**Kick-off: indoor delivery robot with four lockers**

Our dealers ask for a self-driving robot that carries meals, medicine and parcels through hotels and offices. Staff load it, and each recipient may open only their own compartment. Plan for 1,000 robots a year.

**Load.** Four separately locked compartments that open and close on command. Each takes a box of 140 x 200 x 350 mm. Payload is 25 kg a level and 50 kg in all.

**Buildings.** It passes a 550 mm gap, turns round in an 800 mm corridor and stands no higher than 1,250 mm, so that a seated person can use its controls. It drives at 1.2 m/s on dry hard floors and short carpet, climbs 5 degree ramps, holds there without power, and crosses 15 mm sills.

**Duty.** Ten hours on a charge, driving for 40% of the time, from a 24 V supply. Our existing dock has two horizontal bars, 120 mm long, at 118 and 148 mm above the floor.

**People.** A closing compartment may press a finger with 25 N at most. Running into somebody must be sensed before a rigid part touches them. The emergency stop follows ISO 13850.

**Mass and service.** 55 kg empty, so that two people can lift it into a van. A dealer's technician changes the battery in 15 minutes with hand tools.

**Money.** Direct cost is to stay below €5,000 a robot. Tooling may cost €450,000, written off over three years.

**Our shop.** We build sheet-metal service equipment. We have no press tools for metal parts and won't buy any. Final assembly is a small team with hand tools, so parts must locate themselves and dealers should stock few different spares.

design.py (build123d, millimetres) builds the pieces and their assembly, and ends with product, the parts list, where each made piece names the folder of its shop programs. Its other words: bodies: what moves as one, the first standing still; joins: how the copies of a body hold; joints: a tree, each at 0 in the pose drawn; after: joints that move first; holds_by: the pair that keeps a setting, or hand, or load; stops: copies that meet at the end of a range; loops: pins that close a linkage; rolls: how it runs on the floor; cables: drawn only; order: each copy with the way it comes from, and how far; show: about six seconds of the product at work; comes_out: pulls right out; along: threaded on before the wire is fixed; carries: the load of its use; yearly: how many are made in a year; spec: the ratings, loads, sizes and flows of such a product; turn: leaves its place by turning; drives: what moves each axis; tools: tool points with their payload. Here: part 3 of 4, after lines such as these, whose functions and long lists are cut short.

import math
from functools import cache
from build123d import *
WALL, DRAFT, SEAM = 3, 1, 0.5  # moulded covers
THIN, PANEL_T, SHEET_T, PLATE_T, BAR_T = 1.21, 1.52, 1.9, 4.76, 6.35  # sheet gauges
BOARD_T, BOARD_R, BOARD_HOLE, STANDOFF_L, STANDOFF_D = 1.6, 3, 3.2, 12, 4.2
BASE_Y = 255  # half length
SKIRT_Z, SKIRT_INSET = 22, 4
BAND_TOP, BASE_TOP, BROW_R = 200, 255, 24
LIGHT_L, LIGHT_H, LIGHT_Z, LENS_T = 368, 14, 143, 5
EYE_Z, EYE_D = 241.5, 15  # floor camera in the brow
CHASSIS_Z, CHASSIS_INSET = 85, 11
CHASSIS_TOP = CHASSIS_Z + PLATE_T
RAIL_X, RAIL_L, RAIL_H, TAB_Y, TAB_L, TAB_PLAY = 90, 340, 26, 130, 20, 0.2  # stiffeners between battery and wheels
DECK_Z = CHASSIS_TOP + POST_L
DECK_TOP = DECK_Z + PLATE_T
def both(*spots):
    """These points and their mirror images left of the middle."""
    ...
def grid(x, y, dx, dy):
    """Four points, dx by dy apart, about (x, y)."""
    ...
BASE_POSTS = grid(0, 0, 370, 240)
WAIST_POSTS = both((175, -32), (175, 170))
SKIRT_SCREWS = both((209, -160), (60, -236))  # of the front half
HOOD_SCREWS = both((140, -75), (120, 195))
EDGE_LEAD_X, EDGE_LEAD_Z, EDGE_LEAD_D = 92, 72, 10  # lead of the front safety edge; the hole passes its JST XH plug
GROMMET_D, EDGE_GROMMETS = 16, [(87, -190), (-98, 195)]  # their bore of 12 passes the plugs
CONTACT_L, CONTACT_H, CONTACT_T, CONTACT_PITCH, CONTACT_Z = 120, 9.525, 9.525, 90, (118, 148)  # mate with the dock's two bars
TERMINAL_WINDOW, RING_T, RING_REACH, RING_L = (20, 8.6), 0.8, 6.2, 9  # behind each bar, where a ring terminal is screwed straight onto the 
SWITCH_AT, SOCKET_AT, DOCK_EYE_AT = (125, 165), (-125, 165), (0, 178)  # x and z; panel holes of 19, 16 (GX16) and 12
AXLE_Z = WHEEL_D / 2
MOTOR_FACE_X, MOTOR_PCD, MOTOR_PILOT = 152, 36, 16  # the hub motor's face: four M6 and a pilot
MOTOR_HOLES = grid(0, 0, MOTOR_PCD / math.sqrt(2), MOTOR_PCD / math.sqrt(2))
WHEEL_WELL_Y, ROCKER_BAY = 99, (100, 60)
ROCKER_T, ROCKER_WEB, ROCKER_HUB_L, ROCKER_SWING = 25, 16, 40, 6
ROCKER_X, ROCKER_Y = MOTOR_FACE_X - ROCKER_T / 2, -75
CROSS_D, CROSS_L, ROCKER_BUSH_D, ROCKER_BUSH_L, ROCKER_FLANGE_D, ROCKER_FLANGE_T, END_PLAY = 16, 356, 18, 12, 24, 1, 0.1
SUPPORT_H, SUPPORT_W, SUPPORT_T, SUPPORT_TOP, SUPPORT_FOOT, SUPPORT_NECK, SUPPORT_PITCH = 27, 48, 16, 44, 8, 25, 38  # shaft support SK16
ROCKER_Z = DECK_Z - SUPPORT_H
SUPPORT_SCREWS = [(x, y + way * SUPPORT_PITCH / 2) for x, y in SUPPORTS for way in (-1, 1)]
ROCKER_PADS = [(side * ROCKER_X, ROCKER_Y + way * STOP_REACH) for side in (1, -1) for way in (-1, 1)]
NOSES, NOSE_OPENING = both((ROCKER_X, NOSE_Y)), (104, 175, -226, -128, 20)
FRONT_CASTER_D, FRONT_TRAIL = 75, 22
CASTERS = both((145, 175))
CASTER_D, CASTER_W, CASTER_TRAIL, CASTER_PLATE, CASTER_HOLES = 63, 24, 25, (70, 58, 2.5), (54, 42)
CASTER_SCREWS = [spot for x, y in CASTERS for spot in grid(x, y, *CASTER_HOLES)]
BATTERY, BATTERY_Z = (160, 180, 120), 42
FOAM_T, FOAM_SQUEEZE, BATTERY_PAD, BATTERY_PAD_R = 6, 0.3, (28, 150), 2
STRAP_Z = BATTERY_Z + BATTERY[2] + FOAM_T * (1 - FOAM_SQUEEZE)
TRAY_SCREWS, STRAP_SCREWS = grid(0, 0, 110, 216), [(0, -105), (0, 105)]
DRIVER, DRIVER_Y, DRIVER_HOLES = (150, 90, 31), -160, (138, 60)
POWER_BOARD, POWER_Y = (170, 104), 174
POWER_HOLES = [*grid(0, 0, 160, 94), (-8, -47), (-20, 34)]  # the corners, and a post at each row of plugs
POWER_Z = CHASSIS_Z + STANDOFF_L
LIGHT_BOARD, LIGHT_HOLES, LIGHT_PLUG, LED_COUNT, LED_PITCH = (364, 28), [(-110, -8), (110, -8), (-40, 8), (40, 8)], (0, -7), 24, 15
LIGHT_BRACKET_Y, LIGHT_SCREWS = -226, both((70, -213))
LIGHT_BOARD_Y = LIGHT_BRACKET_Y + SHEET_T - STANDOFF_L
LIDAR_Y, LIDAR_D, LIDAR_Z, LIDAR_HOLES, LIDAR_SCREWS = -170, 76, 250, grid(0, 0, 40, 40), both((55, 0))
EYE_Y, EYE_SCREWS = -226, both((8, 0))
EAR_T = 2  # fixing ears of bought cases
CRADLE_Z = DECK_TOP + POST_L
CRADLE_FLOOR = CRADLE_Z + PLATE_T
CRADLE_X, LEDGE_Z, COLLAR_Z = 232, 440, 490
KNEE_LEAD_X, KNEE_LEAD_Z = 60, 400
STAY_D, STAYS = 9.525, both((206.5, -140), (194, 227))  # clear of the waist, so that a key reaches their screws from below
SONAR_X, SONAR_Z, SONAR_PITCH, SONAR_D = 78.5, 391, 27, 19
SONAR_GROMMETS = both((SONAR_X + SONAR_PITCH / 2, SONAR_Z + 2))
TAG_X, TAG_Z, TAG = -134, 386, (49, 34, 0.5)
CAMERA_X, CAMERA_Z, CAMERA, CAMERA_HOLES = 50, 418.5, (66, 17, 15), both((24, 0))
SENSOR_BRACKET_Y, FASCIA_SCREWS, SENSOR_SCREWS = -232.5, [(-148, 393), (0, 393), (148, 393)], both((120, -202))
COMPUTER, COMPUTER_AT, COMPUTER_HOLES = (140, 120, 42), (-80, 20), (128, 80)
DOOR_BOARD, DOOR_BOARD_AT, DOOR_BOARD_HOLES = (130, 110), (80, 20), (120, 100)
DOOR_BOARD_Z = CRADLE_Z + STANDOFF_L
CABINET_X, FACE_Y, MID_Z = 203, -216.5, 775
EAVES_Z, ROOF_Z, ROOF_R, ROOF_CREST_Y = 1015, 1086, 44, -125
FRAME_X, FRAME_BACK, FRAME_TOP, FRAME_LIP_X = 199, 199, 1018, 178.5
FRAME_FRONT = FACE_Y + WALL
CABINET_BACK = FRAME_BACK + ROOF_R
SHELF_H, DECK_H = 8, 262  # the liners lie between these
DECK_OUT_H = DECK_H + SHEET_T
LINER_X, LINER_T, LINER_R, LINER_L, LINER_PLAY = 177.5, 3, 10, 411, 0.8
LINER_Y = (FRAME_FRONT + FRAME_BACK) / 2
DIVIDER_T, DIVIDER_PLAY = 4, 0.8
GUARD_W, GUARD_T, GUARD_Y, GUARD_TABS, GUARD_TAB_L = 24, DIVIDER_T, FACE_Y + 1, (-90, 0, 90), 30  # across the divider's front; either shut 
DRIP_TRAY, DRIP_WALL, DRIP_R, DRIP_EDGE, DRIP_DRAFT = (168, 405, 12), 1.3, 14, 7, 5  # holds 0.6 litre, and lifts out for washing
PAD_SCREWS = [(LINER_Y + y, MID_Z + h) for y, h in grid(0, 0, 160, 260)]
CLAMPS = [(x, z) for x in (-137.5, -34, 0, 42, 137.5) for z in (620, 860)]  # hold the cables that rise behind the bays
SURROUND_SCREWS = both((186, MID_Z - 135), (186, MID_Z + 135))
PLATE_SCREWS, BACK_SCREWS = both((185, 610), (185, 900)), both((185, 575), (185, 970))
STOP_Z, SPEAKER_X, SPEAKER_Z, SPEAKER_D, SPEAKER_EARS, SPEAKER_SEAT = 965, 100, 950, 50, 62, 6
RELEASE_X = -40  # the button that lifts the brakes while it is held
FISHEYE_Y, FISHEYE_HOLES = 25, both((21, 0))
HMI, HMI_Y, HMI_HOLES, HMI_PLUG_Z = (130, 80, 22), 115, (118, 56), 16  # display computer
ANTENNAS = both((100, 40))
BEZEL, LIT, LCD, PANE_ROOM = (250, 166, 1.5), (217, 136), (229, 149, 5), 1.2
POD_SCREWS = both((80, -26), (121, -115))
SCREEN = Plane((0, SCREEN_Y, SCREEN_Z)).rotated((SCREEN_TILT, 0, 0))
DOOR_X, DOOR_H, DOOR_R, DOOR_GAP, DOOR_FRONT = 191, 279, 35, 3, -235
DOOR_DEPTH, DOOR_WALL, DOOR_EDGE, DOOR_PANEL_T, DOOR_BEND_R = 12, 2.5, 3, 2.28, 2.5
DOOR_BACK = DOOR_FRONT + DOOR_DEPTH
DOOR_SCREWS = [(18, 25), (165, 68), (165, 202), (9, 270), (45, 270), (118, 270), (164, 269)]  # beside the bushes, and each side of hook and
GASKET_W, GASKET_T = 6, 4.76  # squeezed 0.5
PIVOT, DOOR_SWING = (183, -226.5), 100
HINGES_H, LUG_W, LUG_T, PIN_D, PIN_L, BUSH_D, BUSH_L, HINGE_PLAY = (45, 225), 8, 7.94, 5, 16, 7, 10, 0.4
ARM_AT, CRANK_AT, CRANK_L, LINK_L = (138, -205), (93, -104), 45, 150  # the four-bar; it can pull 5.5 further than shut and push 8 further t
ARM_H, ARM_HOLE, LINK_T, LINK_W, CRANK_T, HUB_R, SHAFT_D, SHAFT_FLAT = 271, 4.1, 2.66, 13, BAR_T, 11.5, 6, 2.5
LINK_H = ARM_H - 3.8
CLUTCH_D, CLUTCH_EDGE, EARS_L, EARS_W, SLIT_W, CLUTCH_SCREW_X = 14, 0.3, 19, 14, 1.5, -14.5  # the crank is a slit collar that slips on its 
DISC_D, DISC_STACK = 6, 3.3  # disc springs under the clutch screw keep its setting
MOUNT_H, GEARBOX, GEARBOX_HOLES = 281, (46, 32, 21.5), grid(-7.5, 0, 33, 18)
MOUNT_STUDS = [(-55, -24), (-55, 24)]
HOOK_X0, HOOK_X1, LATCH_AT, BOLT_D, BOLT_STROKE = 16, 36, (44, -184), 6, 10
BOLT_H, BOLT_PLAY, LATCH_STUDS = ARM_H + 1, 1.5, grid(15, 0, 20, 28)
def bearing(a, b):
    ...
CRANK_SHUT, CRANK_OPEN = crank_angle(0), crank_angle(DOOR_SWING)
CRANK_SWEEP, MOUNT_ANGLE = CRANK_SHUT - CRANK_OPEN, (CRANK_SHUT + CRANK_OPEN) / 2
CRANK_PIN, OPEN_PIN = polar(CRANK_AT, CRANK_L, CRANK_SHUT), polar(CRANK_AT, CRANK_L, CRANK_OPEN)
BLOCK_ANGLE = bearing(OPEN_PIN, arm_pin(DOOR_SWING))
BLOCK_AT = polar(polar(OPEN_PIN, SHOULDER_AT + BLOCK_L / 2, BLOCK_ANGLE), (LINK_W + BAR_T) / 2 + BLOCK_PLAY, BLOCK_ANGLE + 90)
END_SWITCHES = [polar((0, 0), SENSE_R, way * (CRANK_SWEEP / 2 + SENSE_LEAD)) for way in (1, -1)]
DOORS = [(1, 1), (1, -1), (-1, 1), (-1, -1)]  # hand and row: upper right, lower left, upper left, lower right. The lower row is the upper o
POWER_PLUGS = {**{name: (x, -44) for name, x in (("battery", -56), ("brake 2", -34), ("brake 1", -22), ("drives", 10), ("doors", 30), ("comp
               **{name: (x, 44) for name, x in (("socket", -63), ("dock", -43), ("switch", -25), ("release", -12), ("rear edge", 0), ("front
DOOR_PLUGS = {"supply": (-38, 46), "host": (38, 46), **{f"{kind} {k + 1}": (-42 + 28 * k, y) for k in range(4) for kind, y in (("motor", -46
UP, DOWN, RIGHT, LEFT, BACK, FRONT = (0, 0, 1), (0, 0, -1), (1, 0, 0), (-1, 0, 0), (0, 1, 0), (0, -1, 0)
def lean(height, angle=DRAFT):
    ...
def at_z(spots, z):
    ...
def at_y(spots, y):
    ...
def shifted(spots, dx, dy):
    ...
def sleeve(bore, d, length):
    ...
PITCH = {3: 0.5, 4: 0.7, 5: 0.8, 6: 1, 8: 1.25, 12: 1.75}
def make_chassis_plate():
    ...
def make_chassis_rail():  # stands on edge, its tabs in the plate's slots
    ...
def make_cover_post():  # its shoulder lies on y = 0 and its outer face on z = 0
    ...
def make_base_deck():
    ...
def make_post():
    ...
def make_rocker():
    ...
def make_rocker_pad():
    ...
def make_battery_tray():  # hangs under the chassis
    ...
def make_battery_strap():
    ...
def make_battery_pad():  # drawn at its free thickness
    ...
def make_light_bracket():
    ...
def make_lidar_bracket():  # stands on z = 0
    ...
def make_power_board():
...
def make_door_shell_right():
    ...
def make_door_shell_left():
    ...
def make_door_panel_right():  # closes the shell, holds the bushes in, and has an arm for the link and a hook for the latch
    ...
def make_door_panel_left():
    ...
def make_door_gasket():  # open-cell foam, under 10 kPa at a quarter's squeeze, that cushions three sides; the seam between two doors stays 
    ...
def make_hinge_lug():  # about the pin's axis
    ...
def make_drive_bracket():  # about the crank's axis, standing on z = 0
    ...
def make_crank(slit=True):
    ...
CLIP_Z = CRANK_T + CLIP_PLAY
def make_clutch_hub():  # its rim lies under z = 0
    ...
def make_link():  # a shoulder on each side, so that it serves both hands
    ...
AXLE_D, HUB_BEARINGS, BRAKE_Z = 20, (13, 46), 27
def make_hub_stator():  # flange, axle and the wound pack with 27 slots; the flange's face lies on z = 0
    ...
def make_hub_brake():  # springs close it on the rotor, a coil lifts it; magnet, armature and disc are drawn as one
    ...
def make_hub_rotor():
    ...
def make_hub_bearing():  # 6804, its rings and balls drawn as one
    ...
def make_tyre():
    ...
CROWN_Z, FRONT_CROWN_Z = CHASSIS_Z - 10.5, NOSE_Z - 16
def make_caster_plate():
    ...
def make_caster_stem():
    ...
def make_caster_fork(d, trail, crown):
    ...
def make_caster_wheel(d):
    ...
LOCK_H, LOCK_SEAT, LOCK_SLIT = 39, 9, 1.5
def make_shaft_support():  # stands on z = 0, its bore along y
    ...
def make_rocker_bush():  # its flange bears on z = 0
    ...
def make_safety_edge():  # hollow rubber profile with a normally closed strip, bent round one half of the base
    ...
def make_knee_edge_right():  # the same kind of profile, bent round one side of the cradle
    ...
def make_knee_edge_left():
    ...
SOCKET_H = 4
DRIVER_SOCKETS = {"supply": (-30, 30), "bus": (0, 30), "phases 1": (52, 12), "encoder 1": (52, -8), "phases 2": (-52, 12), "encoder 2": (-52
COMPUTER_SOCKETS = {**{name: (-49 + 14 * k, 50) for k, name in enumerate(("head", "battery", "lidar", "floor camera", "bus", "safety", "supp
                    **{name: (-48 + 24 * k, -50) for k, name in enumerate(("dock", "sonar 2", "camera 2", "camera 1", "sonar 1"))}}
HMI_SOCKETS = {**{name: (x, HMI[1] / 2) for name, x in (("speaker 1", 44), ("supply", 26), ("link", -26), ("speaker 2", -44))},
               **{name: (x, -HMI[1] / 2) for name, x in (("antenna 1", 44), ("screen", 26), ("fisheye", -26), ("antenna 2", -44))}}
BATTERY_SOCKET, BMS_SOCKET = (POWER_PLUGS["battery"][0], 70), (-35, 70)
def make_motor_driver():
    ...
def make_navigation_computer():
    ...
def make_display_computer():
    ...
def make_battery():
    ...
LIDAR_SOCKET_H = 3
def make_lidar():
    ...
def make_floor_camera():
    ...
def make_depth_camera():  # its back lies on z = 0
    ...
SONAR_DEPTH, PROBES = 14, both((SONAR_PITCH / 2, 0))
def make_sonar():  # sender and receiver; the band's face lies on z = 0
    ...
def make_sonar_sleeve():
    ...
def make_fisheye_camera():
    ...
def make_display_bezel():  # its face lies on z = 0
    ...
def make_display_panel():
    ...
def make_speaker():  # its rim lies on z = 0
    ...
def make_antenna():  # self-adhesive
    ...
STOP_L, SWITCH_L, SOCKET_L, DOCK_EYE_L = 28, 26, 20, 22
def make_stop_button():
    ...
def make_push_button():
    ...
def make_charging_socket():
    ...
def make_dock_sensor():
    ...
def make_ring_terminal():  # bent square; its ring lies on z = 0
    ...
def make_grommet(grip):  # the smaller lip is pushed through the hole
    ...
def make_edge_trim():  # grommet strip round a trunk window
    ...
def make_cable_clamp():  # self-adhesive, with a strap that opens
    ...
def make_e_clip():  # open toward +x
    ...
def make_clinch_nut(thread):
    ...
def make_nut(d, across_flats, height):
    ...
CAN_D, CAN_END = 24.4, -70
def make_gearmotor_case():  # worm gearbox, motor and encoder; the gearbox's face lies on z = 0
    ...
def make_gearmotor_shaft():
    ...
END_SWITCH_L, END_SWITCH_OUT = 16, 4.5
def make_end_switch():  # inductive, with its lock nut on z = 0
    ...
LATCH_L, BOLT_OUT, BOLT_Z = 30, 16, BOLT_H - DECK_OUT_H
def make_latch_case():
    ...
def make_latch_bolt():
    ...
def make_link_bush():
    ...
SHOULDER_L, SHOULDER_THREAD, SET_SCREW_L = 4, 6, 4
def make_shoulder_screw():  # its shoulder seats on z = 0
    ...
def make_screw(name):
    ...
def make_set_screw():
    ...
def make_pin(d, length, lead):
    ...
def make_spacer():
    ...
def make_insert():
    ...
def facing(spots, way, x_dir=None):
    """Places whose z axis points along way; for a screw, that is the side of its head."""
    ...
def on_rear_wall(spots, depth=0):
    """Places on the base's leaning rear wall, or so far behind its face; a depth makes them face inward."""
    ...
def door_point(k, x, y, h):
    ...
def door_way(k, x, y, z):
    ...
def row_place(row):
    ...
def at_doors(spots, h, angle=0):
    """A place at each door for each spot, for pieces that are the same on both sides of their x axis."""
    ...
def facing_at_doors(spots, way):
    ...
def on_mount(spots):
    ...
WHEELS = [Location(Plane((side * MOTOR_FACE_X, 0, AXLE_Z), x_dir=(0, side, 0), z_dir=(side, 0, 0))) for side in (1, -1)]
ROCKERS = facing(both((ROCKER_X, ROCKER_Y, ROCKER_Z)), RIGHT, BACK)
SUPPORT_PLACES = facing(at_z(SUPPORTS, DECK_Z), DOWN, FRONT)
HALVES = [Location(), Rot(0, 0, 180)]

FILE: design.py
LIGHT_PLACE = facing([(0, LIGHT_BOARD_Y, LIGHT_Z)], FRONT, RIGHT)[0]
SONARS = facing(at_y(both((SONAR_X, SONAR_Z)), -BASE_Y), FRONT, RIGHT)
CAMERAS = [Location(DOWN_CAMERA), *facing([(-CAMERA_X, SENSOR_BRACKET_Y, CAMERA_Z)], FRONT, RIGHT)]
SPEAKERS = facing(at_y(both((SPEAKER_X, SPEAKER_Z)), CABINET_BACK - WALL), FRONT, RIGHT)
CONTACT_SPOTS = [(x, z) for z in CONTACT_Z for x, in both((CONTACT_PITCH / 2,))]
TERMINALS = [bar * Rot(180, 0, 0) for bar in on_rear_wall([(0, z) for z in CONTACT_Z])]
LUGS = [(*PIVOT, h) for h in HINGES_H]
MOUNT_TOP, TOP_DECK_Z = MOUNT_H + SHEET_T, MID_Z + DECK_OUT_H
DOOR_STUDS = [*on_mount(MOUNT_STUDS), *shifted(LATCH_STUDS, *LATCH_AT)]
LINK_ANGLE = bearing(CRANK_PIN, ARM_AT)
CRANKS = at_doors([CRANK_AT], ARM_H, CRANK_SHUT)
CLUTCH_SEATS = [crank * facing([(CLUTCH_SCREW_X, EARS_W / 2, CRANK_T / 2)], BACK)[0] for crank in CRANKS]
SET_SCREWS = [crank * facing([(0, -SHAFT_FLAT - SET_SCREW_L, CRANK_T / 2)], FRONT)[0] for crank in CRANKS]
DIVIDERS_Z = [MID_Z + SHELF_H, MID_Z - DECK_H]
TRAY_X, BAY_FLOORS = DIVIDER_T / 2 + 1.5 + DRIP_TRAY[0] / 2, {1: MID_Z + SHELF_H + LINER_PLAY + LINER_T, -1: MID_Z - DECK_H + LINER_T}
SKIRT_SEATS = [half * place for half in HALVES for place in facing(at_z(SKIRT_SCREWS, CHASSIS_Z - WALL), DOWN)]
WASHER_T = 0.8

# Machine screws, set screws and shoulder screws have a nylon locking patch, which their standards' names leave out
SCREWS = {  # name: standard, places
    "Caster screw": ("ISO7380 M6x12", facing(at_z(CASTER_SCREWS, CHASSIS_Z - CASTER_PLATE[2]), DOWN)),
    "Post screw": ("ISO7380 M8x20", [*facing(at_z(BASE_POSTS, CHASSIS_Z), DOWN), *facing(at_z(WAIST_POSTS, DECK_Z), DOWN), *facing(at_z(BASE_POSTS, DECK_TOP), UP)]),
    "Support screw": ("ISO4762 M5x12", facing(at_z(SUPPORT_SCREWS, DECK_Z - SUPPORT_FOOT), DOWN)),
    "Lock screw": ("ISO4762 M4x20", [support * facing([(LOCK_SEAT, 0, LOCK_H)], RIGHT)[0] for support in SUPPORT_PLACES]),
    "Motor screw": ("ISO4762 M6x35", [wheel * place for wheel in WHEELS for place in facing(at_z(MOTOR_HOLES, -ROCKER_T), DOWN)]),
    "Tray screw": ("ISO7380 M4x6", facing(at_z(TRAY_SCREWS, CHASSIS_Z - SHEET_T), DOWN)),
    "Strap screw": ("ISO7380 M4x6", facing(at_z(STRAP_SCREWS, CHASSIS_TOP + SHEET_T), UP)),
    "Driver screw": ("ISO7380 M4x6", facing(at_z(grid(0, DRIVER_Y, *DRIVER_HOLES), CHASSIS_TOP + EAR_T), UP)),
    "Board screw": ("ISO7380 M3x6", [*facing(at_z(shifted(POWER_HOLES, 0, POWER_Y), POWER_Z + BOARD_T), UP), *[LIGHT_PLACE * Pos(x, y, BOARD_T) for x, y in LIGHT_HOLES],
                                     *facing(at_z(grid(*DOOR_BOARD_AT, *DOOR_BOARD_HOLES), DOOR_BOARD_Z + BOARD_T), UP)]),
    "Bracket screw": ("ISO7380 M4x6", facing([*at_z(LIGHT_SCREWS, CHASSIS_TOP + SHEET_T), *at_z(shifted(LIDAR_SCREWS, 0, LIDAR_Y), DECK_TOP + SHEET_T)], UP)),
    "Sensor screw": ("ISO7380 M4x10", facing(at_z(SENSOR_SCREWS, CRADLE_Z), DOWN)),
    "Skirt screw": ("ISO7380 M4x8", [seat * Pos(0, 0, WASHER_T) for seat in SKIRT_SEATS]),
    "Cover screw": ("ISO10642 M3x8", [facing([spot + way * 0.14], -way)[0] for end in (-1, 1) for spot, way in cover_holes(end)]),
    "Contact screw": ("ISO7380 M4x8", on_rear_wall(CONTACT_SPOTS, WALL)),
    "Terminal screw": ("ISO7380 M4x6", [terminal * Pos(0, 0, RING_T) for terminal in TERMINALS]),
    "Lidar screw": ("ISO7380 M3x6", facing(at_z(shifted(LIDAR_HOLES, 0, LIDAR_Y), LIDAR_Z - SHEET_T), DOWN)),
    "Floor camera screw": ("ISO7380 M3x10", facing(at_z(shifted(EYE_SCREWS, 0, EYE_Y), DECK_Z), DOWN)),
    "Hood screw": ("ISO4762 M4x30", facing(at_z(HOOD_SCREWS, BASE_TOP + WALL), UP)),
    "Computer screw": ("ISO7380 M4x6", facing(at_z(grid(*COMPUTER_AT, *COMPUTER_HOLES), CRADLE_FLOOR + EAR_T), UP)),
    "Camera screw": ("ISO7380 M3x6", [camera * place for camera in CAMERAS for place in facing(at_z(CAMERA_HOLES, -SHEET_T), DOWN)]),
    "Band screw": ("TAPPING 3.5x13", facing(at_y(FASCIA_SCREWS, SENSOR_BRACKET_Y + SHEET_T), BACK)),
    "Stay screw": ("ISO10642 M4x12", facing(at_z(STAYS, CRADLE_Z + 0.12), DOWN)),
    "Cradle screw": ("ISO10642 M4x12", facing(at_z(STAYS, COLLAR_Z - 0.12), UP)),
    "Cabinet screw": ("ISO4762 M8x20", facing(at_z(WAIST_POSTS, CRADLE_FLOOR + PANEL_T), UP)),
    "Surround screw": ("ISO10642 M3x10", facing(at_y(SURROUND_SCREWS, FACE_Y + 0.14), FRONT)),
    "Side screw": ("TAPPING 3.5x13", [place for side in (1, -1) for place in facing([(side * (FRAME_X - PANEL_T), y, z) for y, z in PAD_SCREWS], (-side, 0, 0))]),
    "Door screw": ("TAPPING 2.9x9.5", facing_at_doors(at_y(DOOR_SCREWS, DOOR_BACK + DOOR_PANEL_T), BACK)),
    "Hinge screw": ("ISO4762 M4x12", facing_at_doors([(PIVOT[0], FRAME_FRONT + PANEL_T + BAR_T, h) for h in HINGES_H], BACK)),
    "Gearmotor screw": ("ISO7380 M3x6", facing_at_doors(at_z(on_mount(GEARBOX_HOLES), MOUNT_H), DOWN)),
    "Clutch screw": ("ISO4762 M3x16", [seat * Pos(0, 0, DISC_STACK) for seat in CLUTCH_SEATS]),
    "Roof screw": ("ISO10642 M4x12", facing(at_z(BAY_SCREWS, MID_Z + DECK_H - LINER_T + 0.12), DOWN)),
    "Liner screw": ("ISO10642 M4x8", facing(at_z(BAY_SCREWS, MID_Z - DECK_H + LINER_T - 0.12), UP)),
    "Housing screw": ("TAPPING 2.9x9.5", facing(at_z(POD_SCREWS, ROOF_Z - WALL), DOWN)),
    "Back plate screw": ("ISO7380 M3x6", facing(at_y(PLATE_SCREWS, WELL_Y), BACK)),
    "Back screw": ("ISO7380 M3x8", facing(at_y(BACK_SCREWS, WELL_Y + WELL_FLOOR), BACK)),
    "Speaker screw": ("TAPPING 2.9x9.5", [speaker * Pos(0, way * SPEAKER_EARS / 2, SPEAKER_SEAT + EAR_T + 1.5) for speaker in SPEAKERS for way in (1, -1)]),
}


def placed(piece, places):
    return [place * piece for place in places]


def screws(name):
    standard, places = SCREWS[name]
    return placed(make_screw(standard), places)


if __name__ == "__main__":
    assembly = Compound(children=[
        Location() * make_chassis_plate(),  # Chassis plate-1
        *placed(make_chassis_rail(), facing(both((RAIL_X, 0, CHASSIS_TOP)), RIGHT, BACK)),  # Chassis rail
        *placed(make_cover_post(), [*cover_post_places(-1), *cover_post_places(1)]),  # Cover post
        *placed(make_clinch_nut(6), facing(at_z(CASTER_SCREWS, CHASSIS_TOP), UP)),  # Caster nut
        *placed(make_grommet(PLATE_T), facing(at_z(EDGE_GROMMETS, CHASSIS_Z), UP)),  # Chassis grommet
        *placed(make_caster_plate(), [Pos(x, y) for x, y in CASTERS]),  # Caster plate
        *placed(make_caster_fork(CASTER_D, CASTER_TRAIL, CROWN_Z), [Pos(x, y) for x, y in CASTERS]),  # Caster fork
        *placed(make_caster_wheel(CASTER_D), facing([(x, y + CASTER_TRAIL, CASTER_D / 2) for x, y in CASTERS], RIGHT)),  # Caster wheel
        *placed(make_post(), facing([*at_z(BASE_POSTS, CHASSIS_TOP), *at_z(WAIST_POSTS, DECK_TOP)], UP)),  # Post
        *placed(make_caster_stem(), [Pos(x, y) for x, y in NOSES]),  # Front caster stem
        *placed(make_caster_fork(FRONT_CASTER_D, FRONT_TRAIL, FRONT_CROWN_Z), [Pos(x, y) for x, y in NOSES]),  # Front caster fork
        *placed(make_caster_wheel(FRONT_CASTER_D), facing([(x, y + FRONT_TRAIL, FRONT_CASTER_D / 2) for x, y in NOSES], RIGHT)),  # Front caster wheel
        *placed(make_rocker(), ROCKERS),  # Rocker
        *placed(make_hub_stator(), WHEELS),  # Hub motor stator
        *placed(make_hub_brake(), [wheel * Pos(0, 0, BRAKE_Z) for wheel in WHEELS]),  # Hub motor brake
        *placed(make_hub_rotor(), WHEELS),  # Hub motor rotor
        *placed(make_hub_bearing(), [wheel * Pos(0, 0, z) for wheel in WHEELS for z in HUB_BEARINGS]),  # Hub motor bearing
        *placed(make_tyre(), WHEELS),  # Tyre
        *placed(make_rocker_bush(), [rocker * facing([(0, 0, way * ROCKER_HUB_L / 2)], (0, 0, way))[0] for rocker in ROCKERS for way in (1, -1)]),  # Rocker bush
        *placed(make_pin(CROSS_D, CROSS_L, 1), facing([(-CROSS_L / 2, ROCKER_Y, ROCKER_Z)], RIGHT)),  # Cross shaft
        *placed(make_shaft_support(), SUPPORT_PLACES),  # Shaft support
        *placed(make_rocker_pad(), facing(at_z(ROCKER_PADS, DECK_Z), DOWN)),  # Rocker pad
        Pos(0, 0, BATTERY_Z) * make_battery(),  # Battery-1
        Location() * make_battery_tray(),  # Battery tray-1
        Location() * make_battery_strap(),  # Battery strap-1
        Pos(0, 0, STRAP_Z - FOAM_T) * make_battery_pad(),  # Battery pad-1
        Pos(0, DRIVER_Y, CHASSIS_TOP) * make_motor_driver(),  # Motor driver-1
        *placed(sleeve(3, STANDOFF_D, STANDOFF_L), [*facing(at_z(shifted(POWER_HOLES, 0, POWER_Y), CHASSIS_Z), UP), *[LIGHT_PLACE * Pos(x, y, -STANDOFF_L) for x, y in LIGHT_HOLES],
                                                    *facing(at_z(grid(*DOOR_BOARD_AT, *DOOR_BOARD_HOLES), CRADLE_Z), UP)]),  # Standoff
        Pos(0, POWER_Y, POWER_Z) * make_power_board(),  # Power board-1
        Location() * make_light_bracket(),  # Light bracket-1
        LIGHT_PLACE * make_light_board(),  # Light board-1
        *placed(make_skirt(), HALVES),  # Skirt
        *placed(sleeve(4.3, 9, WASHER_T), SKIRT_SEATS),  # Skirt washer
        *placed(make_safety_edge(), HALVES),  # Safety edge
        Location() * make_light_band(),  # Light band-1
        facing([(0, LENS_T - BASE_Y, LIGHT_Z)], FRONT, RIGHT)[0] * make_light_lens(),  # Light lens-1
        Location() * make_base_rear_cover(),  # Base rear cover-1
        *placed(make_charging_contact(), on_rear_wall([(0, z) for z in CONTACT_Z])),  # Charging contact
        *placed(make_ring_terminal(), TERMINALS),  # Ring terminal
        *placed(make_dock_sensor(), on_rear_wall([DOCK_EYE_AT])),  # Dock sensor
        *placed(make_nut(12, 17, 3), on_rear_wall([DOCK_EYE_AT], WALL)),  # Dock sensor nut
        *placed(make_push_button(), on_rear_wall([SWITCH_AT])),  # Power switch
        *placed(make_nut(19, 22, 3), on_rear_wall([SWITCH_AT], WALL)),  # Power switch nut
        *placed(make_charging_socket(), on_rear_wall([SOCKET_AT])),  # Charging socket
        *placed(make_nut(16, 19, 3), on_rear_wall([SOCKET_AT], WALL)),  # Charging socket nut
        Location() * make_base_deck(),  # Base deck-1
        *placed(make_edge_trim(), [Pos(0, 0, DECK_Z), Pos(0, 0, CRADLE_Z)]),  # Edge trim
        Pos(0, LIDAR_Y, DECK_TOP) * make_lidar_bracket(),  # Lidar bracket-1
        Pos(0, LIDAR_Y, LIDAR_Z) * make_lidar(),  # Lidar-1
        Pos(0, EYE_Y, DECK_TOP) * make_floor_camera(),  # Floor camera-1
        Location() * make_base_top_cover(),  # Base top cover-1
        Location() * make_waist_cover(),  # Waist cover-1
        Location() * make_cradle_plate(),  # Cradle plate-1
        *placed(make_cradle_stay(), facing(at_z(STAYS, CRADLE_FLOOR), UP)),  # Cradle stay
        Location() * make_cradle_side_right(),  # Cradle side right-1
        Location() * make_cradle_side_left(),  # Cradle side left-1
        Location() * make_knee_edge_right(),  # Knee edge right-1
        Location() * make_knee_edge_left(),  # Knee edge left-1
        Pos(*COMPUTER_AT, CRADLE_FLOOR) * make_navigation_computer(),  # Navigation computer-1

        Pos(*DOOR_BOARD_AT, DOOR_BOARD_Z) * make_door_board(),  # Door board-1
        Location() * make_sensor_band(),  # Sensor band-1
        Location() * make_sensor_bracket(),  # Sensor bracket-1
        Location() * make_camera_bracket(),  # Camera bracket-1
        *placed(make_grommet(SHEET_T), [*facing(at_y(SONAR_GROMMETS, SENSOR_BRACKET_Y), BACK), Pos(0, LIDAR_Y, LIDAR_Z - SHEET_T)]),  # Bracket grommet
        *placed(make_clinch_nut(4), facing(at_z(SENSOR_SCREWS, CRADLE_FLOOR + SHEET_T), UP)),  # Sensor nut
        *placed(make_depth_camera(), CAMERAS),  # Depth camera
        *placed(make_sonar(), SONARS),  # Sonar
        SONARS[0] * make_sonar_sleeve(),  # White sonar sleeve-1
        SONARS[1] * make_sonar_sleeve(),  # Black sonar sleeve-1
        facing([(TAG_X, -BASE_Y, TAG_Z)], FRONT, RIGHT)[0] * make_tag_plate(),  # Tag plate-1
        Location() * make_side_panel_right(),  # Side panel right-1
        Location() * make_side_panel_left(),  # Side panel left-1
        *placed(make_hinge_bar(), [row_place(1), row_place(-1)]),  # Hinge bar
        *placed(make_clinch_nut(3), facing(at_y([*PLATE_SCREWS, *BACK_SCREWS], FRAME_BACK - PANEL_T), FRONT)),  # Back nut
        *placed(make_clinch_nut(4), facing(at_z(BAY_SCREWS, MID_Z - DECK_OUT_H), DOWN)),  # Liner nut
        row_place(1) * Pos(0, 0, DECK_H) * make_top_deck(),  # Top deck-1
        row_place(-1) * Pos(0, 0, DECK_H) * make_floor_deck(),  # Floor deck-1
        *placed(make_door_stop(), [place * Rot(90, 0, 0) for place in at_doors([BLOCK_AT], DECK_OUT_H, BLOCK_ANGLE)]),  # Door stop
        Location() * make_portal(),  # Portal-1
        Pos(0, 0, MID_Z + SHELF_H) * make_shelf(),  # Shelf-1
        Location() * make_back_plate(),  # Back plate-1
        *placed(make_cable_clamp(), facing(at_y(CLAMPS, WELL_Y), BACK, RIGHT)),  # Cable clamp
        *placed(make_bay_liner(), at_doors([(0, LINER_Y)], 0)),  # Bay liner
        *placed(make_drip_tray(), [Pos(hand * row * TRAY_X, LINER_Y, BAY_FLOORS[row]) for hand, row in DOORS]),  # Drip tray
        *placed(make_divider(), facing([(-DIVIDER_T / 2, 0, z) for z in DIVIDERS_Z], RIGHT, BACK)),  # Divider
        *placed(make_divider_guard(), facing([(0, GUARD_Y, z + DIVIDER_H / 2) for z in DIVIDERS_Z], FRONT, RIGHT)),  # Divider guard
        Location() * make_surround(),  # Surround-1
        Location() * make_side_cover_right(),  # Side cover right-1
        Location() * make_side_cover_left(),  # Side cover left-1
        Location() * make_back_cover(),  # Back cover-1
        *placed(make_speaker(), SPEAKERS),  # Speaker
        *placed(make_stop_button(), facing([(0, CABINET_BACK, STOP_Z)], BACK)),  # Stop button
        *placed(make_nut(22, 27, 5), facing([(0, CABINET_BACK - WALL, STOP_Z)], FRONT)),  # Stop button nut
        *placed(make_push_button(), facing([(RELEASE_X, CABINET_BACK, STOP_Z)], BACK)),  # Release button
        *placed(make_nut(19, 22, 3), facing([(RELEASE_X, CABINET_BACK - WALL, STOP_Z)], FRONT)),  # Release button nut
        Location() * make_roof(),  # Roof-1
        *placed(make_insert(), facing(at_z(BAY_SCREWS, ROOF_BOSS_Z), DOWN)),  # Insert
        *placed(make_spacer(), facing(at_z(BAY_SCREWS, TOP_DECK_Z), UP)),  # Spacer
        *placed(make_antenna(), [Pos(x, y, ROOF_Z - WALL) for x, y in ANTENNAS]),  # Antenna
        Location() * make_screen_housing(),  # Screen housing-1
        SCREEN * make_display_bezel(),  # Display bezel-1
        SCREEN * make_display_panel(),  # Display panel-1
        Pos(0, HMI_Y, TOP_DECK_Z) * make_display_computer(),  # Display computer-1
        Pos(0, FISHEYE_Y, TOP_DECK_Z) * make_fisheye_camera(),  # Fisheye camera-1
        *placed(make_door_shell_right(), [row_place(1), row_place(-1)]),  # Door shell right
        *placed(make_door_shell_left(), [row_place(1), row_place(-1)]),  # Door shell left
        *placed(make_door_panel_right(), [row_place(1), row_place(-1)]),  # Door panel right
        *placed(make_door_panel_left(), [row_place(1), row_place(-1)]),  # Door panel left
        *placed(make_door_gasket(), [facing([(0, DOOR_BACK + DOOR_PANEL_T + GASKET_T / 2, MID_Z)], (0, -hand, 0), (hand * row, 0, 0))[0] for hand, row in DOORS]),  # Door gasket
        *placed(make_hinge_lug(), [Pos(door_point(k, *lug)) for k in range(4) for lug in LUGS]),  # Hinge lug
        *placed(make_pin(PIN_D, PIN_L, 0.5), [facing([door_point(k, *PIVOT, h - way * LUG_T / 2)], door_way(k, 0, 0, way))[0] for k in range(4) for h, way in zip(HINGES_H, (1, -1))]),  # Hinge pin
        *placed(sleeve(PIN_D + 0.05, BUSH_D, BUSH_L), [facing([door_point(k, *PIVOT, h)], door_way(k, 0, 0, way))[0] for k in range(4) for h, way in bush_spans()]),  # Hinge bush
        *placed(make_drive_bracket(), at_doors([CRANK_AT], DECK_OUT_H, MOUNT_ANGLE)),  # Drive bracket
        *placed(make_gearmotor_case(), at_doors([CRANK_AT], MOUNT_TOP, MOUNT_ANGLE)),  # Door gearmotor
        *placed(make_gearmotor_shaft(), at_doors([CRANK_AT], MOUNT_TOP, CRANK_SHUT)),  # Door gearmotor shaft
        *placed(make_end_switch(), at_doors(on_mount(END_SWITCHES), MOUNT_TOP)),  # End switch
        *placed(make_clutch_hub(), CRANKS),  # Clutch hub
        *placed(make_crank(), CRANKS),  # Crank
        *placed(make_e_clip(), [crank * Pos(0, 0, CLIP_Z) for crank in CRANKS]),  # Clutch clip
        *placed(sleeve(3.2, DISC_D, DISC_STACK), CLUTCH_SEATS),  # Clutch discs
        *placed(make_set_screw(), SET_SCREWS),  # Set screw
        *placed(make_link(), at_doors([CRANK_PIN], LINK_H, LINK_ANGLE)),  # Link
        *placed(make_link_bush(), at_doors([CRANK_PIN, ARM_AT], LINK_H)),  # Link bush
        *placed(make_shoulder_screw(), facing_at_doors(at_z([CRANK_PIN, ARM_AT], ARM_H), DOWN)),  # Shoulder screw
        *placed(make_nut(4, 7, 3.2), at_doors([ARM_AT], ARM_H + DOOR_PANEL_T)),  # Arm nut
        *placed(make_latch_case(), at_doors([LATCH_AT], DECK_OUT_H)),  # Latch
        *placed(make_latch_bolt(), at_doors([LATCH_AT], DECK_OUT_H)),  # Latch bolt
        *placed(make_pin(3, 8, 0.2), [*at_doors(DOOR_STUDS, DECK_H), *facing(at_z(HEAD_STUDS, MID_Z + DECK_H), UP)]),  # Stud
        *placed(make_nut(3, 5.5, 2.4), at_doors(DOOR_STUDS[:2], DECK_OUT_H + SHEET_T)),  # Bracket nut
        *placed(make_nut(3, 5.5, 2.4), at_doors(DOOR_STUDS[2:], DECK_OUT_H + EAR_T)),  # Latch nut
        *placed(make_nut(3, 5.5, 2.4), facing(at_z(HEAD_STUDS, TOP_DECK_Z + EAR_T), UP)),  # Head nut
        *screws("Caster screw"),  # Caster screw
        *screws("Post screw"),  # Post screw
        *screws("Support screw"),  # Support screw
        *screws("Lock screw"),  # Lock screw
        *screws("Motor screw"),  # Motor screw
        *screws("Tray screw"),  # Tray screw
        *screws("Strap screw"),  # Strap screw
        *screws("Driver screw"),  # Driver screw
        *screws("Board screw"),  # Board screw
        *screws("Bracket screw"),  # Bracket screw
        *screws("Sensor screw"),  # Sensor screw
        *screws("Skirt screw"),  # Skirt screw
        *screws("Cover screw"),  # Cover screw
        *screws("Contact screw"),  # Contact screw
        *screws("Terminal screw"),  # Terminal screw
        *screws("Lidar screw"),  # Lidar screw
        *screws("Floor camera screw"),  # Floor camera screw
        *screws("Hood screw"),  # Hood screw
        *screws("Computer screw"),  # Computer screw
        *screws("Camera screw"),  # Camera screw
        *screws("Band screw"),  # Band screw
        *screws("Stay screw"),  # Stay screw
        *screws("Cradle screw"),  # Cradle screw
        *screws("Cabinet screw"),  # Cabinet screw
        *screws("Surround screw"),  # Surround screw
        *screws("Side screw"),  # Side screw
        *screws("Door screw"),  # Door screw
        *screws("Hinge screw"),  # Hinge screw
        *screws("Gearmotor screw"),  # Gearmotor screw
        *screws("Clutch screw"),  # Clutch screw
        *screws("Roof screw"),  # Roof screw
        *screws("Liner screw"),  # Liner screw
        *screws("Housing screw"),  # Housing screw
        *screws("Back plate screw"),  # Back plate screw
        *screws("Back screw"),  # Back screw
        *screws("Speaker screw"),  # Speaker screw
    ])


# ================================================================ wiring
# Rails
#   24 V battery: 30 Ah pack, 25 A fuse, main relay worked by the power switch. Charged at 4 A from the contact bars or the socket, through diodes and a 5 A fuse.
#     Electronics take 47 W, and motors and brakes 42 W more for the 40% of the time that it drives: 10 hours on nine tenths of the pack.
#   24 V drives: through two stop relays in series, 12 A rated and 20 A for seconds. The second closes once a resistor has charged the driver's capacitors.
#     Each coil lies behind its own contact of the stop button, and both behind the four safety edges; the cradle's two share a plug. Once dropped, they stay out until the computer sends a reset pulse.
#     The computer reads the loop and the voltage behind each relay, and so finds a welded contact. It can bridge the edges, never the button, for 3 s, to back off at a crawl.
#   24 V doors: from the drives' rail through a 3 A fuse, so a stop cuts the door motors and lets the bolts go. The door board makes its own 5 V.
#   24 V brakes, 0.25 A each: from behind the first stop relay, through a relay of their own. Without power they hold 2 x 6 N m, against 7.9 loaded on a 5 degree ramp.
#     The release button feeds them from the battery while it is held, to push the robot by hand.
#   12 V, twice 3 A: one converter for the navigation computer and its sensors (1.7 A), one for the display computer and the light board (1.5 A).
# Loads and inputs
#   Hub motors: channels 1 and 2 of the motor driver, by a phase cable and an encoder cable each; the brake's lead runs with them through the axle. The driver is on the navigation computer's CAN bus.
#   Door gearmotors (0.25 A, limited by the door's angle) and their encoders: four bridges of the door board. Latches (0.3 A): four transistors. End switches: eight inputs.
#   Lidar, floor camera, depth cameras, sonars and dock sensor: supply and data from the navigation computer, one cable each.
#   The pack's BMS reports charge, current and temperature by RS485; the power board reports voltage on the contact bars.
#   Screen, fisheye camera, speakers and antennas: display computer, which has an Ethernet link to the navigation computer.
def cable(d, colour, *corners, moving=None):
    """A cable along these corners, each rounded; with moving, its first stretch rides on that body."""
    points = [Vector(corner) for corner in corners]
    ways = [(b - a).normalized() for a, b in zip(points, points[1:])]
    through = [(points[0], ways[0])]
    for k in range(1, len(points) - 1):
        room = [(points[k] - points[j]).length * (0.9 if j in (0, len(points) - 1) else 0.48) for j in (k - 1, k + 1)]
        reach = min(*room, 5 * d)
        through += [(points[k] - ways[k - 1] * reach, ways[k - 1]), (points[k] + ways[k] * reach, ways[k])]
    through.append((points[-1], ways[-1]))
    return {"d": d, "finish": f"{colour} rubber", "through": [[moving if moving and k < 2 else "frame", list(point), list(way)] for k, (point, way) in enumerate(through)]}


def over(z, start, *spots):
    """From start straight to height z, by way of the spots, and straight to the last, which is a point."""
    return [start, (*start[:2], z), *[(*spot[:2], z) for spot in spots], spots[-1]]


def beside(point, dx):
    return point[0] + dx, *point[1:]


def sockets(table, x, y, z):
    return {name: (x + u, y + v, z) for name, (u, v) in table.items()}


power = sockets(POWER_PLUGS, 0, POWER_Y, POWER_Z + BOARD_T)
doors = sockets(DOOR_PLUGS, *DOOR_BOARD_AT, DOOR_BOARD_Z + BOARD_T)
driver = sockets(DRIVER_SOCKETS, 0, DRIVER_Y, CHASSIS_TOP + DRIVER[2] + SOCKET_H)
computer = sockets(COMPUTER_SOCKETS, *COMPUTER_AT, CRADLE_FLOOR + COMPUTER[2] + SOCKET_H)
head = {name: (x, HMI_Y + y + math.copysign(SOCKET_H, y), TOP_DECK_Z + HMI_PLUG_Z) for name, (x, y) in HMI_SOCKETS.items()}
RISER_Y, ATTIC_Z = FRAME_BACK + 12, ROOF_Z - WALL - 5  # behind the bays, and under the roof


def rear_wall(z):
    return BASE_Y - lean(BAND_TOP - z)


def up_trunk(start, z, lane, top, *spots):
    """From a plug in the base, across at height z to a lane of the trunk window, up to top, and on by way of the spots."""
    return [*over(z, start, (*lane, z))[:-1], *over(top, (*lane, z), *spots)[1:]]


def base_cables():
    pack, x = (*BATTERY_SOCKET, BATTERY_Z + BATTERY[2] + SOCKET_H), ROCKER_BAY[0] + 10
    out = []
    for dx, colour, terminal, y in ((3.6, "red", TERMINALS[1], 228), (-3.6, "black", TERMINALS[0], 230)):
        dock, barrel = beside(power["dock"], dx), tuple((terminal * Pos(-RING_REACH, 0, RING_L)).position)
        out += [cable(3.5, colour, *over(190, beside(pack, dx), beside(power["battery"], dx))),
                cable(3.5, colour, *over(183, beside(power["drives"], dx), (30 + dx, 100), (30 + dx, -100), beside(driver["supply"], dx))),
                cable(2.5, colour, barrel, (barrel[0], y, barrel[2]), (*dock[:2], barrel[2]), dock)]
    for k, side in ((1, 1), (2, -1)):
        for d, y, rise, z, end in ((5, 4, 0, 175, driver[f"phases {k}"]), (4, -3, 2.5, 160, driver[f"encoder {k}"]), (3, -2, -4, 140 + 6 * k, power[f"brake {k}"])):
            lane = end[1] - 10 * (end[1] > 0)
            out.append(cable(d, "black", (side * (MOTOR_FACE_X - 6), y, AXLE_Z + rise), (side * x, y, AXLE_Z + rise), (side * x, y, z), (side * x, lane, z), (*end[:2], z), end, moving=f"rocker {k}"))
    for (u, z), length, name in ((SWITCH_AT, SWITCH_L, "switch"), (SOCKET_AT, SOCKET_L, "socket")):
        out.append(cable(4, "black", (u, rear_wall(z) - length, z), (u, 195, z), (*power[name][:2], z), power[name]))
    front, rear = EDGE_GROMMETS
    y, z = SKIRT_INSET + lean(EDGE_LEAD_Z - SKIRT_Z) - BASE_Y, EDGE_LEAD_Z
    return [*out,
            cable(3, "black", *over(177, power["light"], (power["light"][0], -100), (0, -195, LIGHT_Z + LIGHT_PLUG[1])), (0, LIGHT_BOARD_Y, LIGHT_Z + LIGHT_PLUG[1])),
            cable(3, "yellow", (EDGE_LEAD_X, y, z), (EDGE_LEAD_X, y + 25, z), *over(186, (*front, z), (front[0], 200), power["front edge"])),
            cable(3, "yellow", (-EDGE_LEAD_X, -y, z), (-EDGE_LEAD_X, -y - 25, z), *over(135, (*rear, z), (-20, rear[1]), power["rear edge"]))]


def trunk_cables():
    def to_head(path, name):
        x, y, z = head[name]
        return [*path, (path[-1][0], RISER_Y, z), (x, y + 30, z), head[name]]

    dock_eye = (DOCK_EYE_AT[0], rear_wall(DOCK_EYE_AT[1]) - DOCK_EYE_L, DOCK_EYE_AT[1])
    bms = (*BMS_SOCKET, BATTERY_Z + BATTERY[2] + SOCKET_H)
    out = [cable(5, "black", *up_trunk(power["doors"], 160, (30, 150), 440, doors["supply"])),
           cable(4, "black", *up_trunk(power["computer"], 160, (42, 148), 455, computer["supply"])),
           cable(4, "black", *to_head(up_trunk(power["head"], 160, (52, 150), 470, (42, RISER_Y, 470))[:-1], "supply")),
           cable(4, "blue", *to_head(over(465, computer["head"], (-34, RISER_Y, 465))[:-1], "link")),
           cable(3, "grey", *up_trunk(driver["bus"], 188, (-18, 160), 448, computer["bus"])),
           cable(3, "grey", *up_trunk(bms, 200, (-32, 160), 472, computer["battery"])),
           cable(5, "grey", *up_trunk(power["host"], 172, (8, 145), 464, computer["safety"])),
           cable(3, "black", dock_eye, (0, 160, dock_eye[2]), *over(480, (0, 160, 0), computer["dock"])[1:]),
           cable(3, "grey", *over(445, doors["host"], (60, 100), computer["doors"])),
           cable(3, "black", *over(DECK_TOP + 4, (0, LIDAR_Y, LIDAR_Z + LIDAR_SOCKET_H), (0, -100), (-52, 145))[:-1], *over(460, (-52, 145, 0), computer["lidar"])[1:]),
           cable(3, "black", (7, EYE_Y + 10, EYE_Z), (7, -100, EYE_Z), (-42, 145, EYE_Z), *over(454, (-42, 145, 0), computer["floor camera"])[1:]),
           cable(3, "grey", *up_trunk(power["release"], 150, (-9, 165), 445, (RELEASE_X, RISER_Y + 8, STOP_Z - 9.4))),
           cable(5, "yellow", *up_trunk(power["stop"], 150, (power["stop"][0], 165), 450, (0, RISER_Y + 8, STOP_Z - 10.9)))]  # four cores, two for each contact
    for k, side in ((1, 1), (2, -1)):
        x, z = SONAR_GROMMETS[k - 1]
        camera, behind = (tuple((CAMERAS[k - 1] * Pos(0, 0, -depth)).position) for depth in (0, 45))
        out += [cable(3, "black", (x, SONAR_DEPTH - BASE_Y, z), *over(442, (x, -175, z), computer[f"sonar {k}"])),
                cable(4, "black", camera, behind, (behind[0], -150, 460), *over(460, (behind[0], -150, 460), computer[f"camera {k}"])[2:])]
        lead, lane, plug = side * KNEE_LEAD_X, 44 + 6 * side, beside(power["knee edges"], 2 * side)
        out.append(cable(3, "yellow", (lead, BASE_Y - lean(KNEE_LEAD_Z - CRADLE_Z), KNEE_LEAD_Z), (lead, 215, KNEE_LEAD_Z), (lane, 195, KNEE_LEAD_Z), (lane, 167, KNEE_LEAD_Z), (lane, 167, 150), (*plug[:2], 150), plug))
    return out


def head_cables():
    def into(name, dx=0):
        """The last stretch, straight into its socket, with room for the plug."""
        x, y, z = beside(head[name], dx)
        return (x, y + math.copysign(28, y - HMI_Y), z), (x, y, z)

    plug, eye = tuple(SCREEN.from_local_coords((HMI_SOCKETS["screen"][0], 55, -BEZEL[2] - LCD[2]))), (-15, FISHEYE_Y, TOP_DECK_Z + HMI_PLUG_Z)
    out = [cable(3, "black", plug, (*plug[:2], eye[2]), *into("screen")), cable(2.5, "black", eye, (head["fisheye"][0], *eye[1:]), *into("fisheye"))]
    for k, side in ((1, 1), (2, -1)):
        x, y = ANTENNAS[k - 1]
        out.append(cable(1.2, "black", (x, y - 20, ROOF_Z - WALL - 1.2), (x, y - 20, ATTIC_Z - 8), *into(f"antenna {k}")))
        for dx, colour in ((2, "red"), (-2, "black")):
            lead = (side * SPEAKER_X + dx, RISER_Y + 8, SPEAKER_Z + 14)
            out.append(cable(1.5, colour, lead, (*lead[:2], eye[2]), *into(f"speaker {k}", dx)))
    return out


def door_cables(k):
    """Gearmotor, latch and two end switches. Those of the upper doors come down behind the bays."""
    motor_h, switch_h = MOUNT_TOP + CAN_D / 2 + 0.3, MOUNT_TOP + END_SWITCH_L - END_SWITCH_OUT
    socket, ahead = on_mount([(CAN_END + 5, CAN_D / 2 + 1.5), (CAN_END + 5, 40)])
    rear, front = on_mount(END_SWITCHES)
    latch = (LATCH_AT[0] + LATCH_L, LATCH_AT[1], DECK_OUT_H + 13)
    runs = [(3, "motor", 0, [(*socket, motor_h), (*ahead, motor_h), (50, -55, motor_h)], 130),
            (2, "ends", 2, [(*rear, switch_h), (*rear, switch_h + 8), (110, -55, switch_h + 8)], 135),
            (2, "ends", -2, [(*front, switch_h), (*front, switch_h + 8), (132, front[1], switch_h + 8), (132, -55, switch_h + 8)], 140),
            (2.5, "latch", 0, [latch, (100, latch[1], latch[2]), (144, -160, latch[2] + 10), (144, -55, latch[2] + 10)], 145)]
    out = []
    for n, (d, name, dx, path, lane) in enumerate(runs):
        plug, z = beside(doors[f"{name} {k + 1}"], dx), 430 + 6 * n
        if DOORS[k][1] > 0:
            path = [*path, (lane, -5, path[-1][2]), (lane, RISER_Y, path[-1][2])]
            z += 30
        points = [door_point(k, *corner) for corner in path]
        out.append(cable(d, "grey", *points, *over(z, points[-1], plug)[1:]))
    return out


# ================================================================ the product
def copies(piece, count=1, first=1):
    return [f"{piece}-{n}" for n in range(first, first + count)]


def share(piece, k, count=1):
    """The copies that belong to door, wheel or caster number k, counted from 0."""
    return copies(piece, count, k * count + 1)


def door_piece(kind, k):
    return f"Door {kind} {'right' if DOORS[k][0] > 0 else 'left'}-{k % 2 + 1}"


def deck_of(k):
    return "Top deck-1" if DOORS[k][1] > 0 else "Floor deck-1"


def put(names, way=UP, travel=60):
    return {"put": [names] if isinstance(names, str) else names, "from": list(way), "travel": travel}


def lead_in(names, *moves):
    """A step whose way has corners: the moves, from the place outward."""
    return {"put": names, "path": [list(move) for move in moves]}


def drive_in(name, first=1, count=None):
    """Steps for these screws, each along its own axis."""
    standard, places = SCREWS[name]
    steps = {}
    for n in range(first, first + (count or len(places) - first + 1)):
        steps.setdefault(tuple(round(v, 6) for v in Plane(places[n - 1]).z_dir), []).append(f"{name}-{n}")
    return [put(names, way, float(standard.split("x")[-1]) + 2) for way, names in steps.items()]


def reach_in(name, first=1, count=None, out=40):
    """Steps for screws inside the cabinet: in through its open back, sideways, and along their own axis."""
    places = SCREWS[name][1]
    return [lead_in([f"{name}-{n}"], Plane(places[n - 1]).z_dir * out, (-math.copysign(50, places[n - 1].position.X), 0, 0), (0, 500, 0)) for n in range(first, first + (count or len(places)))]


def group(name, steps, way, travel):
    return [{"group": name, "steps": steps}, put(f"@{name}", way, travel)]


def tapped(d, spots, z, depth, pitch=None, male=False):
    return [{"male": male, "d": d, "pitch": pitch or PITCH[d], "from": [x, y, z], "to": [x, y, z + depth]} for x, y in spots]


def made(name, material, finish):
    return {name: {"folder": name.lower().replace(" ", "_"), "material": material, "finish": finish}}


def bought(name, what, finish, grams, material="ABS", **more):
    return {name: {"bought": what, "finish": finish, "grams": grams, "material": material, **more}}


def rocker_steps(k):
    bushes = [put(bush, way, 20) for bush, way in zip(share("Rocker bush", k, 2), (RIGHT, LEFT))]
    return group(f"rocker unit {k + 1}", [put(share("Rocker", k)), *bushes], (1 - 2 * k, 0, 0), 80)


def wheel_steps(k):
    motor = [*share("Hub motor stator", k), *share("Hub motor brake", k), *share("Hub motor rotor", k), *share("Hub motor bearing", k, 2), *share("Tyre", k)]
    return [put(motor, (1 - 2 * k, 0, 0), 80), *drive_in("Motor screw", 4 * k + 1, 4)]


def axle_steps():
    """Supports and rockers are threaded on the cross shaft from its ends."""
    outer_right, outer_left, inner_right, inner_left = copies("Shaft support", 4)
    return [put("Cross shaft-1"), put(inner_right, RIGHT, 90), put(inner_left, LEFT, 90), *rocker_steps(0), *rocker_steps(1), put(outer_right, RIGHT, 25), put(outer_left, LEFT, 25)]


def drive_steps(k):
    away, toward = door_way(k, *UP), door_way(k, *DOWN)
    clutch = [put(share("Clutch hub", k)), put(share("Crank", k), away, 20), put(share("Clutch clip", k), -Plane(CRANKS[k]).x_dir, 20),
              put(share("Clutch discs", k), Plane(CLUTCH_SEATS[k]).z_dir, 10), *drive_in("Clutch screw", k + 1, 1)]
    drive = [put(share("Drive bracket", k)), put([*share("Door gearmotor", k), *share("Door gearmotor shaft", k)], away, 30), *drive_in("Gearmotor screw", 4 * k + 1, 4),
             *group(f"clutch {k + 1}", clutch, toward, 20), put(share("Set screw", k), Plane(SET_SCREWS[k]).z_dir, 12), put(share("End switch", k, 2), away, 10),
             *group(f"link {k + 1}", [put(share("Link", k)), put(share("Link bush", k, 2), away, 10)], toward, 20), put(share("Shoulder screw", k, 2)[0], toward, 12)]
    return [*group(f"door drive {k + 1}", drive, away, 60), put(share("Bracket nut", k, 2), away, 8)]


def door_steps(k):
    away, toward = door_way(k, *UP), door_way(k, *DOWN)
    leaf = [put(door_piece("shell", k))]
    for n, way in enumerate((away, toward)):
        lug, pin, bush = (share(piece, k, 2)[n] for piece in ("Hinge lug", "Hinge pin", "Hinge bush"))
        leaf += group(f"hinge {2 * k + n + 1}", [put(lug), put(pin, way, 20), put(bush, way, 12)], BACK, 20)
    leaf += [put(door_piece("panel", k), BACK, 20), *drive_in("Door screw", len(DOOR_SCREWS) * k + 1, len(DOOR_SCREWS)), put(share("Door gasket", k), BACK, 60)]
    return [*group(f"door {k + 1}", leaf, FRONT, 70), put(share("Hinge screw", k, 2), BACK, 430), put(share("Shoulder screw", k, 2)[1], toward, 20), lead_in(share("Arm nut", k), door_way(k, 0, 0, 4), (0, 20, 0), door_way(k, 0, 0, 120)),
            put([*share("Latch", k), *share("Latch bolt", k)], away, 40), put(share("Latch nut", k, 4), away, 8)]


def sensor_steps():
    return [put("Sensor bracket-1"), put("Camera bracket-1"), put(copies("Sensor nut", 2), UP, 10), put(copies("Bracket grommet", 2), BACK, 10), put(copies("Depth camera", 2), FRONT, 30), *drive_in("Camera screw"),
            put("Sensor band-1", FRONT, 40), *drive_in("Band screw"), put(["Sonar-1", "White sonar sleeve-1"], FRONT, 20), put(["Sonar-2", "Black sonar sleeve-1"], FRONT, 20), put("Tag plate-1", FRONT, 10)]


def cradle_steps(k, side, way):
    half = [put(f"Cradle side {side}-1"), put(copies("Cradle stay", 4)[k::2], DOWN, 120), put(copies("Cradle screw", 4)[k::2], UP, 14), put(f"Knee edge {side}-1", way, 270)]
    return [*group(f"cradle {side}", half, way, 240), lead_in(copies("Stay screw", 4)[k::2], (0, 0, -20), Vector(way) * 80)]


def caster_joints(end, k, on, x, y, crown, trail, d):
    fork, wheel = f"{end} caster fork {k + 1}", f"{end} caster wheel {k + 1}"
    return [{"name": f"{end} caster swivel {k + 1}", "type": "hinge", "on": on, "moves": fork, "at": [x, y, crown], "axis": UP},
            {"name": wheel, "type": "hinge", "on": fork, "moves": wheel, "at": [x, y + trail, d / 2], "axis": RIGHT}]


def door_joints(k):
    name, axis = DOOR_NAMES[k], list(door_way(k, 1, 0, 0))[0]
    return [{"name": f"{name} latch", "type": "slide", "on": "frame", "moves": f"{name} bolt", "at": door_point(k, *LATCH_AT, BOLT_H), "axis": [axis, 0, 0], "range": [0, BOLT_STROKE]},
            {"name": f"{name} crank", "type": "hinge", "on": "frame", "moves": f"{name} crank", "at": door_point(k, *CRANK_AT, ARM_H), "axis": [0, 0, -axis], "range": [0, CRANK_TRAVEL],
             "after": {f"{name} latch": BOLT_STROKE}},
            {"name": f"{name} link", "type": "hinge", "on": f"{name} crank", "moves": f"{name} link", "at": door_point(k, *CRANK_PIN, LINK_H + 1), "axis": [0, 0, axis]},
            {"name": f"{name} door", "type": "hinge", "on": "frame", "moves": f"{name} door", "at": door_point(k, *PIVOT, DOOR_H / 2), "axis": [0, 0, axis], "range": [0, DOOR_SWING],
             "after": {f"{name} latch": BOLT_STROKE}}]


def opened(ks, share_of_travel=1):
    return {f"{DOOR_NAMES[k]} crank": CRANK_TRAVEL * share_of_travel for k in ks}


def unlatched(ks, share_of_travel=1):
    return {f"{DOOR_NAMES[k]} latch": BOLT_STROKE * share_of_travel for k in ks}


CRANK_TRAVEL = math.floor(10 * CRANK_SWEEP) / 10
TOP_STUDS = [*[stud for k in (0, 2) for stud in share("Stud", k, len(DOOR_STUDS))], *copies("Stud", len(HEAD_STUDS), 4 * len(DOOR_STUDS) + 1)]
FLOOR_STUDS = [stud for k in (1, 3) for stud in share("Stud", k, len(DOOR_STUDS))]
DOOR_NAMES = ["upper right", "lower left", "upper left", "lower right"]
WHEEL_NAMES = ["right", "left"]
GLOSS, MATT, DOOR_GREY, POWDER = "#08090b plastic", "#1c1f22 plastic", "#232a30 plastic", "black paint"
HUB_MOTOR = "hub servo motor 6.5 inch, 24 V 150 W, 6 Nm, 4096-count encoder, with spring-applied brake 6 Nm"
CASTER = "swivel plate castor 63 mm, polyurethane, 40 kg"
FRONT_CASTER = "swivel castor 75 mm with threaded stem M12 x 20, polyurethane, 60 kg"
GEARMOTOR = "worm gear motor 24 V 6 W 200:1 with Hall encoder"
LATCH = "solenoid bolt 24 V 7 W, 10 mm stroke, spring return"
DISPLAY = "touch display 10.1 inch 1280 x 800, 5 V 3 W"
SONAR = "ultrasonic sensor pair 5 V RS485 with silicone sleeve"
STOP, SWITCH, SOCKET = "emergency stop switch 22 mm, twist release, 2 NC 24 V 3 A", "latching push switch 19 mm 24 V 3 A", "charging socket GX16 2-pin 7 A"
RELEASE, DOCK_EYE = "momentary push switch 19 mm 24 V 3 A", "infrared dock sensor M12, 5 V, left and right beam"

product = {
    "name": "Four-door indoor delivery robot",
    "yearly": 1000,
    "pieces": {
        **made("Chassis plate", "aluminium 5052-H32", POWDER), **made("Chassis rail", "aluminium 5052-H32", POWDER), **made("Cover post", "aluminium 5052-H32", POWDER),
        **made("Base deck", "aluminium 5052-H32", "aluminium"), **made("Cradle plate", "aluminium 5052-H32", POWDER),
        **made("Post", "aluminium 6061-T6", "aluminium"), **made("Cradle stay", "aluminium 6061-T6", "aluminium"),
        **made("Rocker", "aluminium A356", "aluminium"), **made("Rocker pad", "rubber NBR", "black rubber"),
        **made("Battery pad", "foam", "black foam"), **made("Battery tray", "steel DC01", POWDER), **made("Battery strap", "steel DC01", "zinc steel"), **made("Light bracket", "steel DC01", "zinc steel"),
        **made("Lidar bracket", "steel DC01", "zinc steel"), **made("Sensor bracket", "steel DC01", "zinc steel"), **made("Camera bracket", "steel DC01", "zinc steel"),
        **made("Power board", "FR4", "green plastic"), **made("Light board", "FR4", "white plastic"), **made("Door board", "FR4", "green plastic"),
        **made("Skirt", "ABS", GLOSS), **made("Light band", "PC-ABS", "#24252f plastic"), **made("Light lens", "acrylic", "#fffdf0 plastic"),
        **made("Base rear cover", "PC-ABS V0", GLOSS), **made("Charging contact", "brass C360", "nickel"), **made("Base top cover", "ABS", GLOSS), **made("Waist cover", "ABS", GLOSS),
        **made("Cradle side right", "ABS", MATT), **made("Cradle side left", "ABS", MATT), **made("Sensor band", "PC-ABS", GLOSS), **made("Tag plate", "ABS", "#b9bfc0 plastic"),
        **made("Side panel right", "steel DC01", POWDER), **made("Side panel left", "steel DC01", POWDER), **made("Top deck", "steel DC01", POWDER), **made("Floor deck", "steel DC01", POWDER),
        **made("Hinge bar", "mild steel S235", POWDER), **made("Door stop", "mild steel S235", POWDER), **made("Portal", "steel DC01", POWDER), **made("Shelf", "steel DC01", POWDER), **made("Back plate", "aluminium 5052-H32", "grey paint"),
        **made("Bay liner", "ABS", "grey plastic"), **made("Divider", "ABS", "grey plastic"), **made("Divider guard", "ABS", "black plastic"), **made("Drip tray", "PP", "grey plastic"),
        **made("Surround", "ABS", MATT), **made("Side cover right", "ABS", MATT), **made("Side cover left", "ABS", MATT), **made("Back cover", "ABS", MATT),
        **made("Roof", "PC-ABS", MATT), **made("Screen housing", "PC-ABS", GLOSS),
        **made("Door shell right", "ABS", DOOR_GREY), **made("Door shell left", "ABS", DOOR_GREY),
        **made("Door panel right", "aluminium 5052-H32", "dark grey paint"), **made("Door panel left", "aluminium 5052-H32", "dark grey paint"), **made("Door gasket", "foam", "black foam"),
        **made("Clutch hub", "brass C360", "brass"), **made("Hinge lug", "mild steel S235", "zinc steel"), **made("Drive bracket", "steel DC01", "zinc steel"), **made("Crank", "mild steel S235", "zinc steel"), **made("Link", "mild steel S235", "zinc steel"),
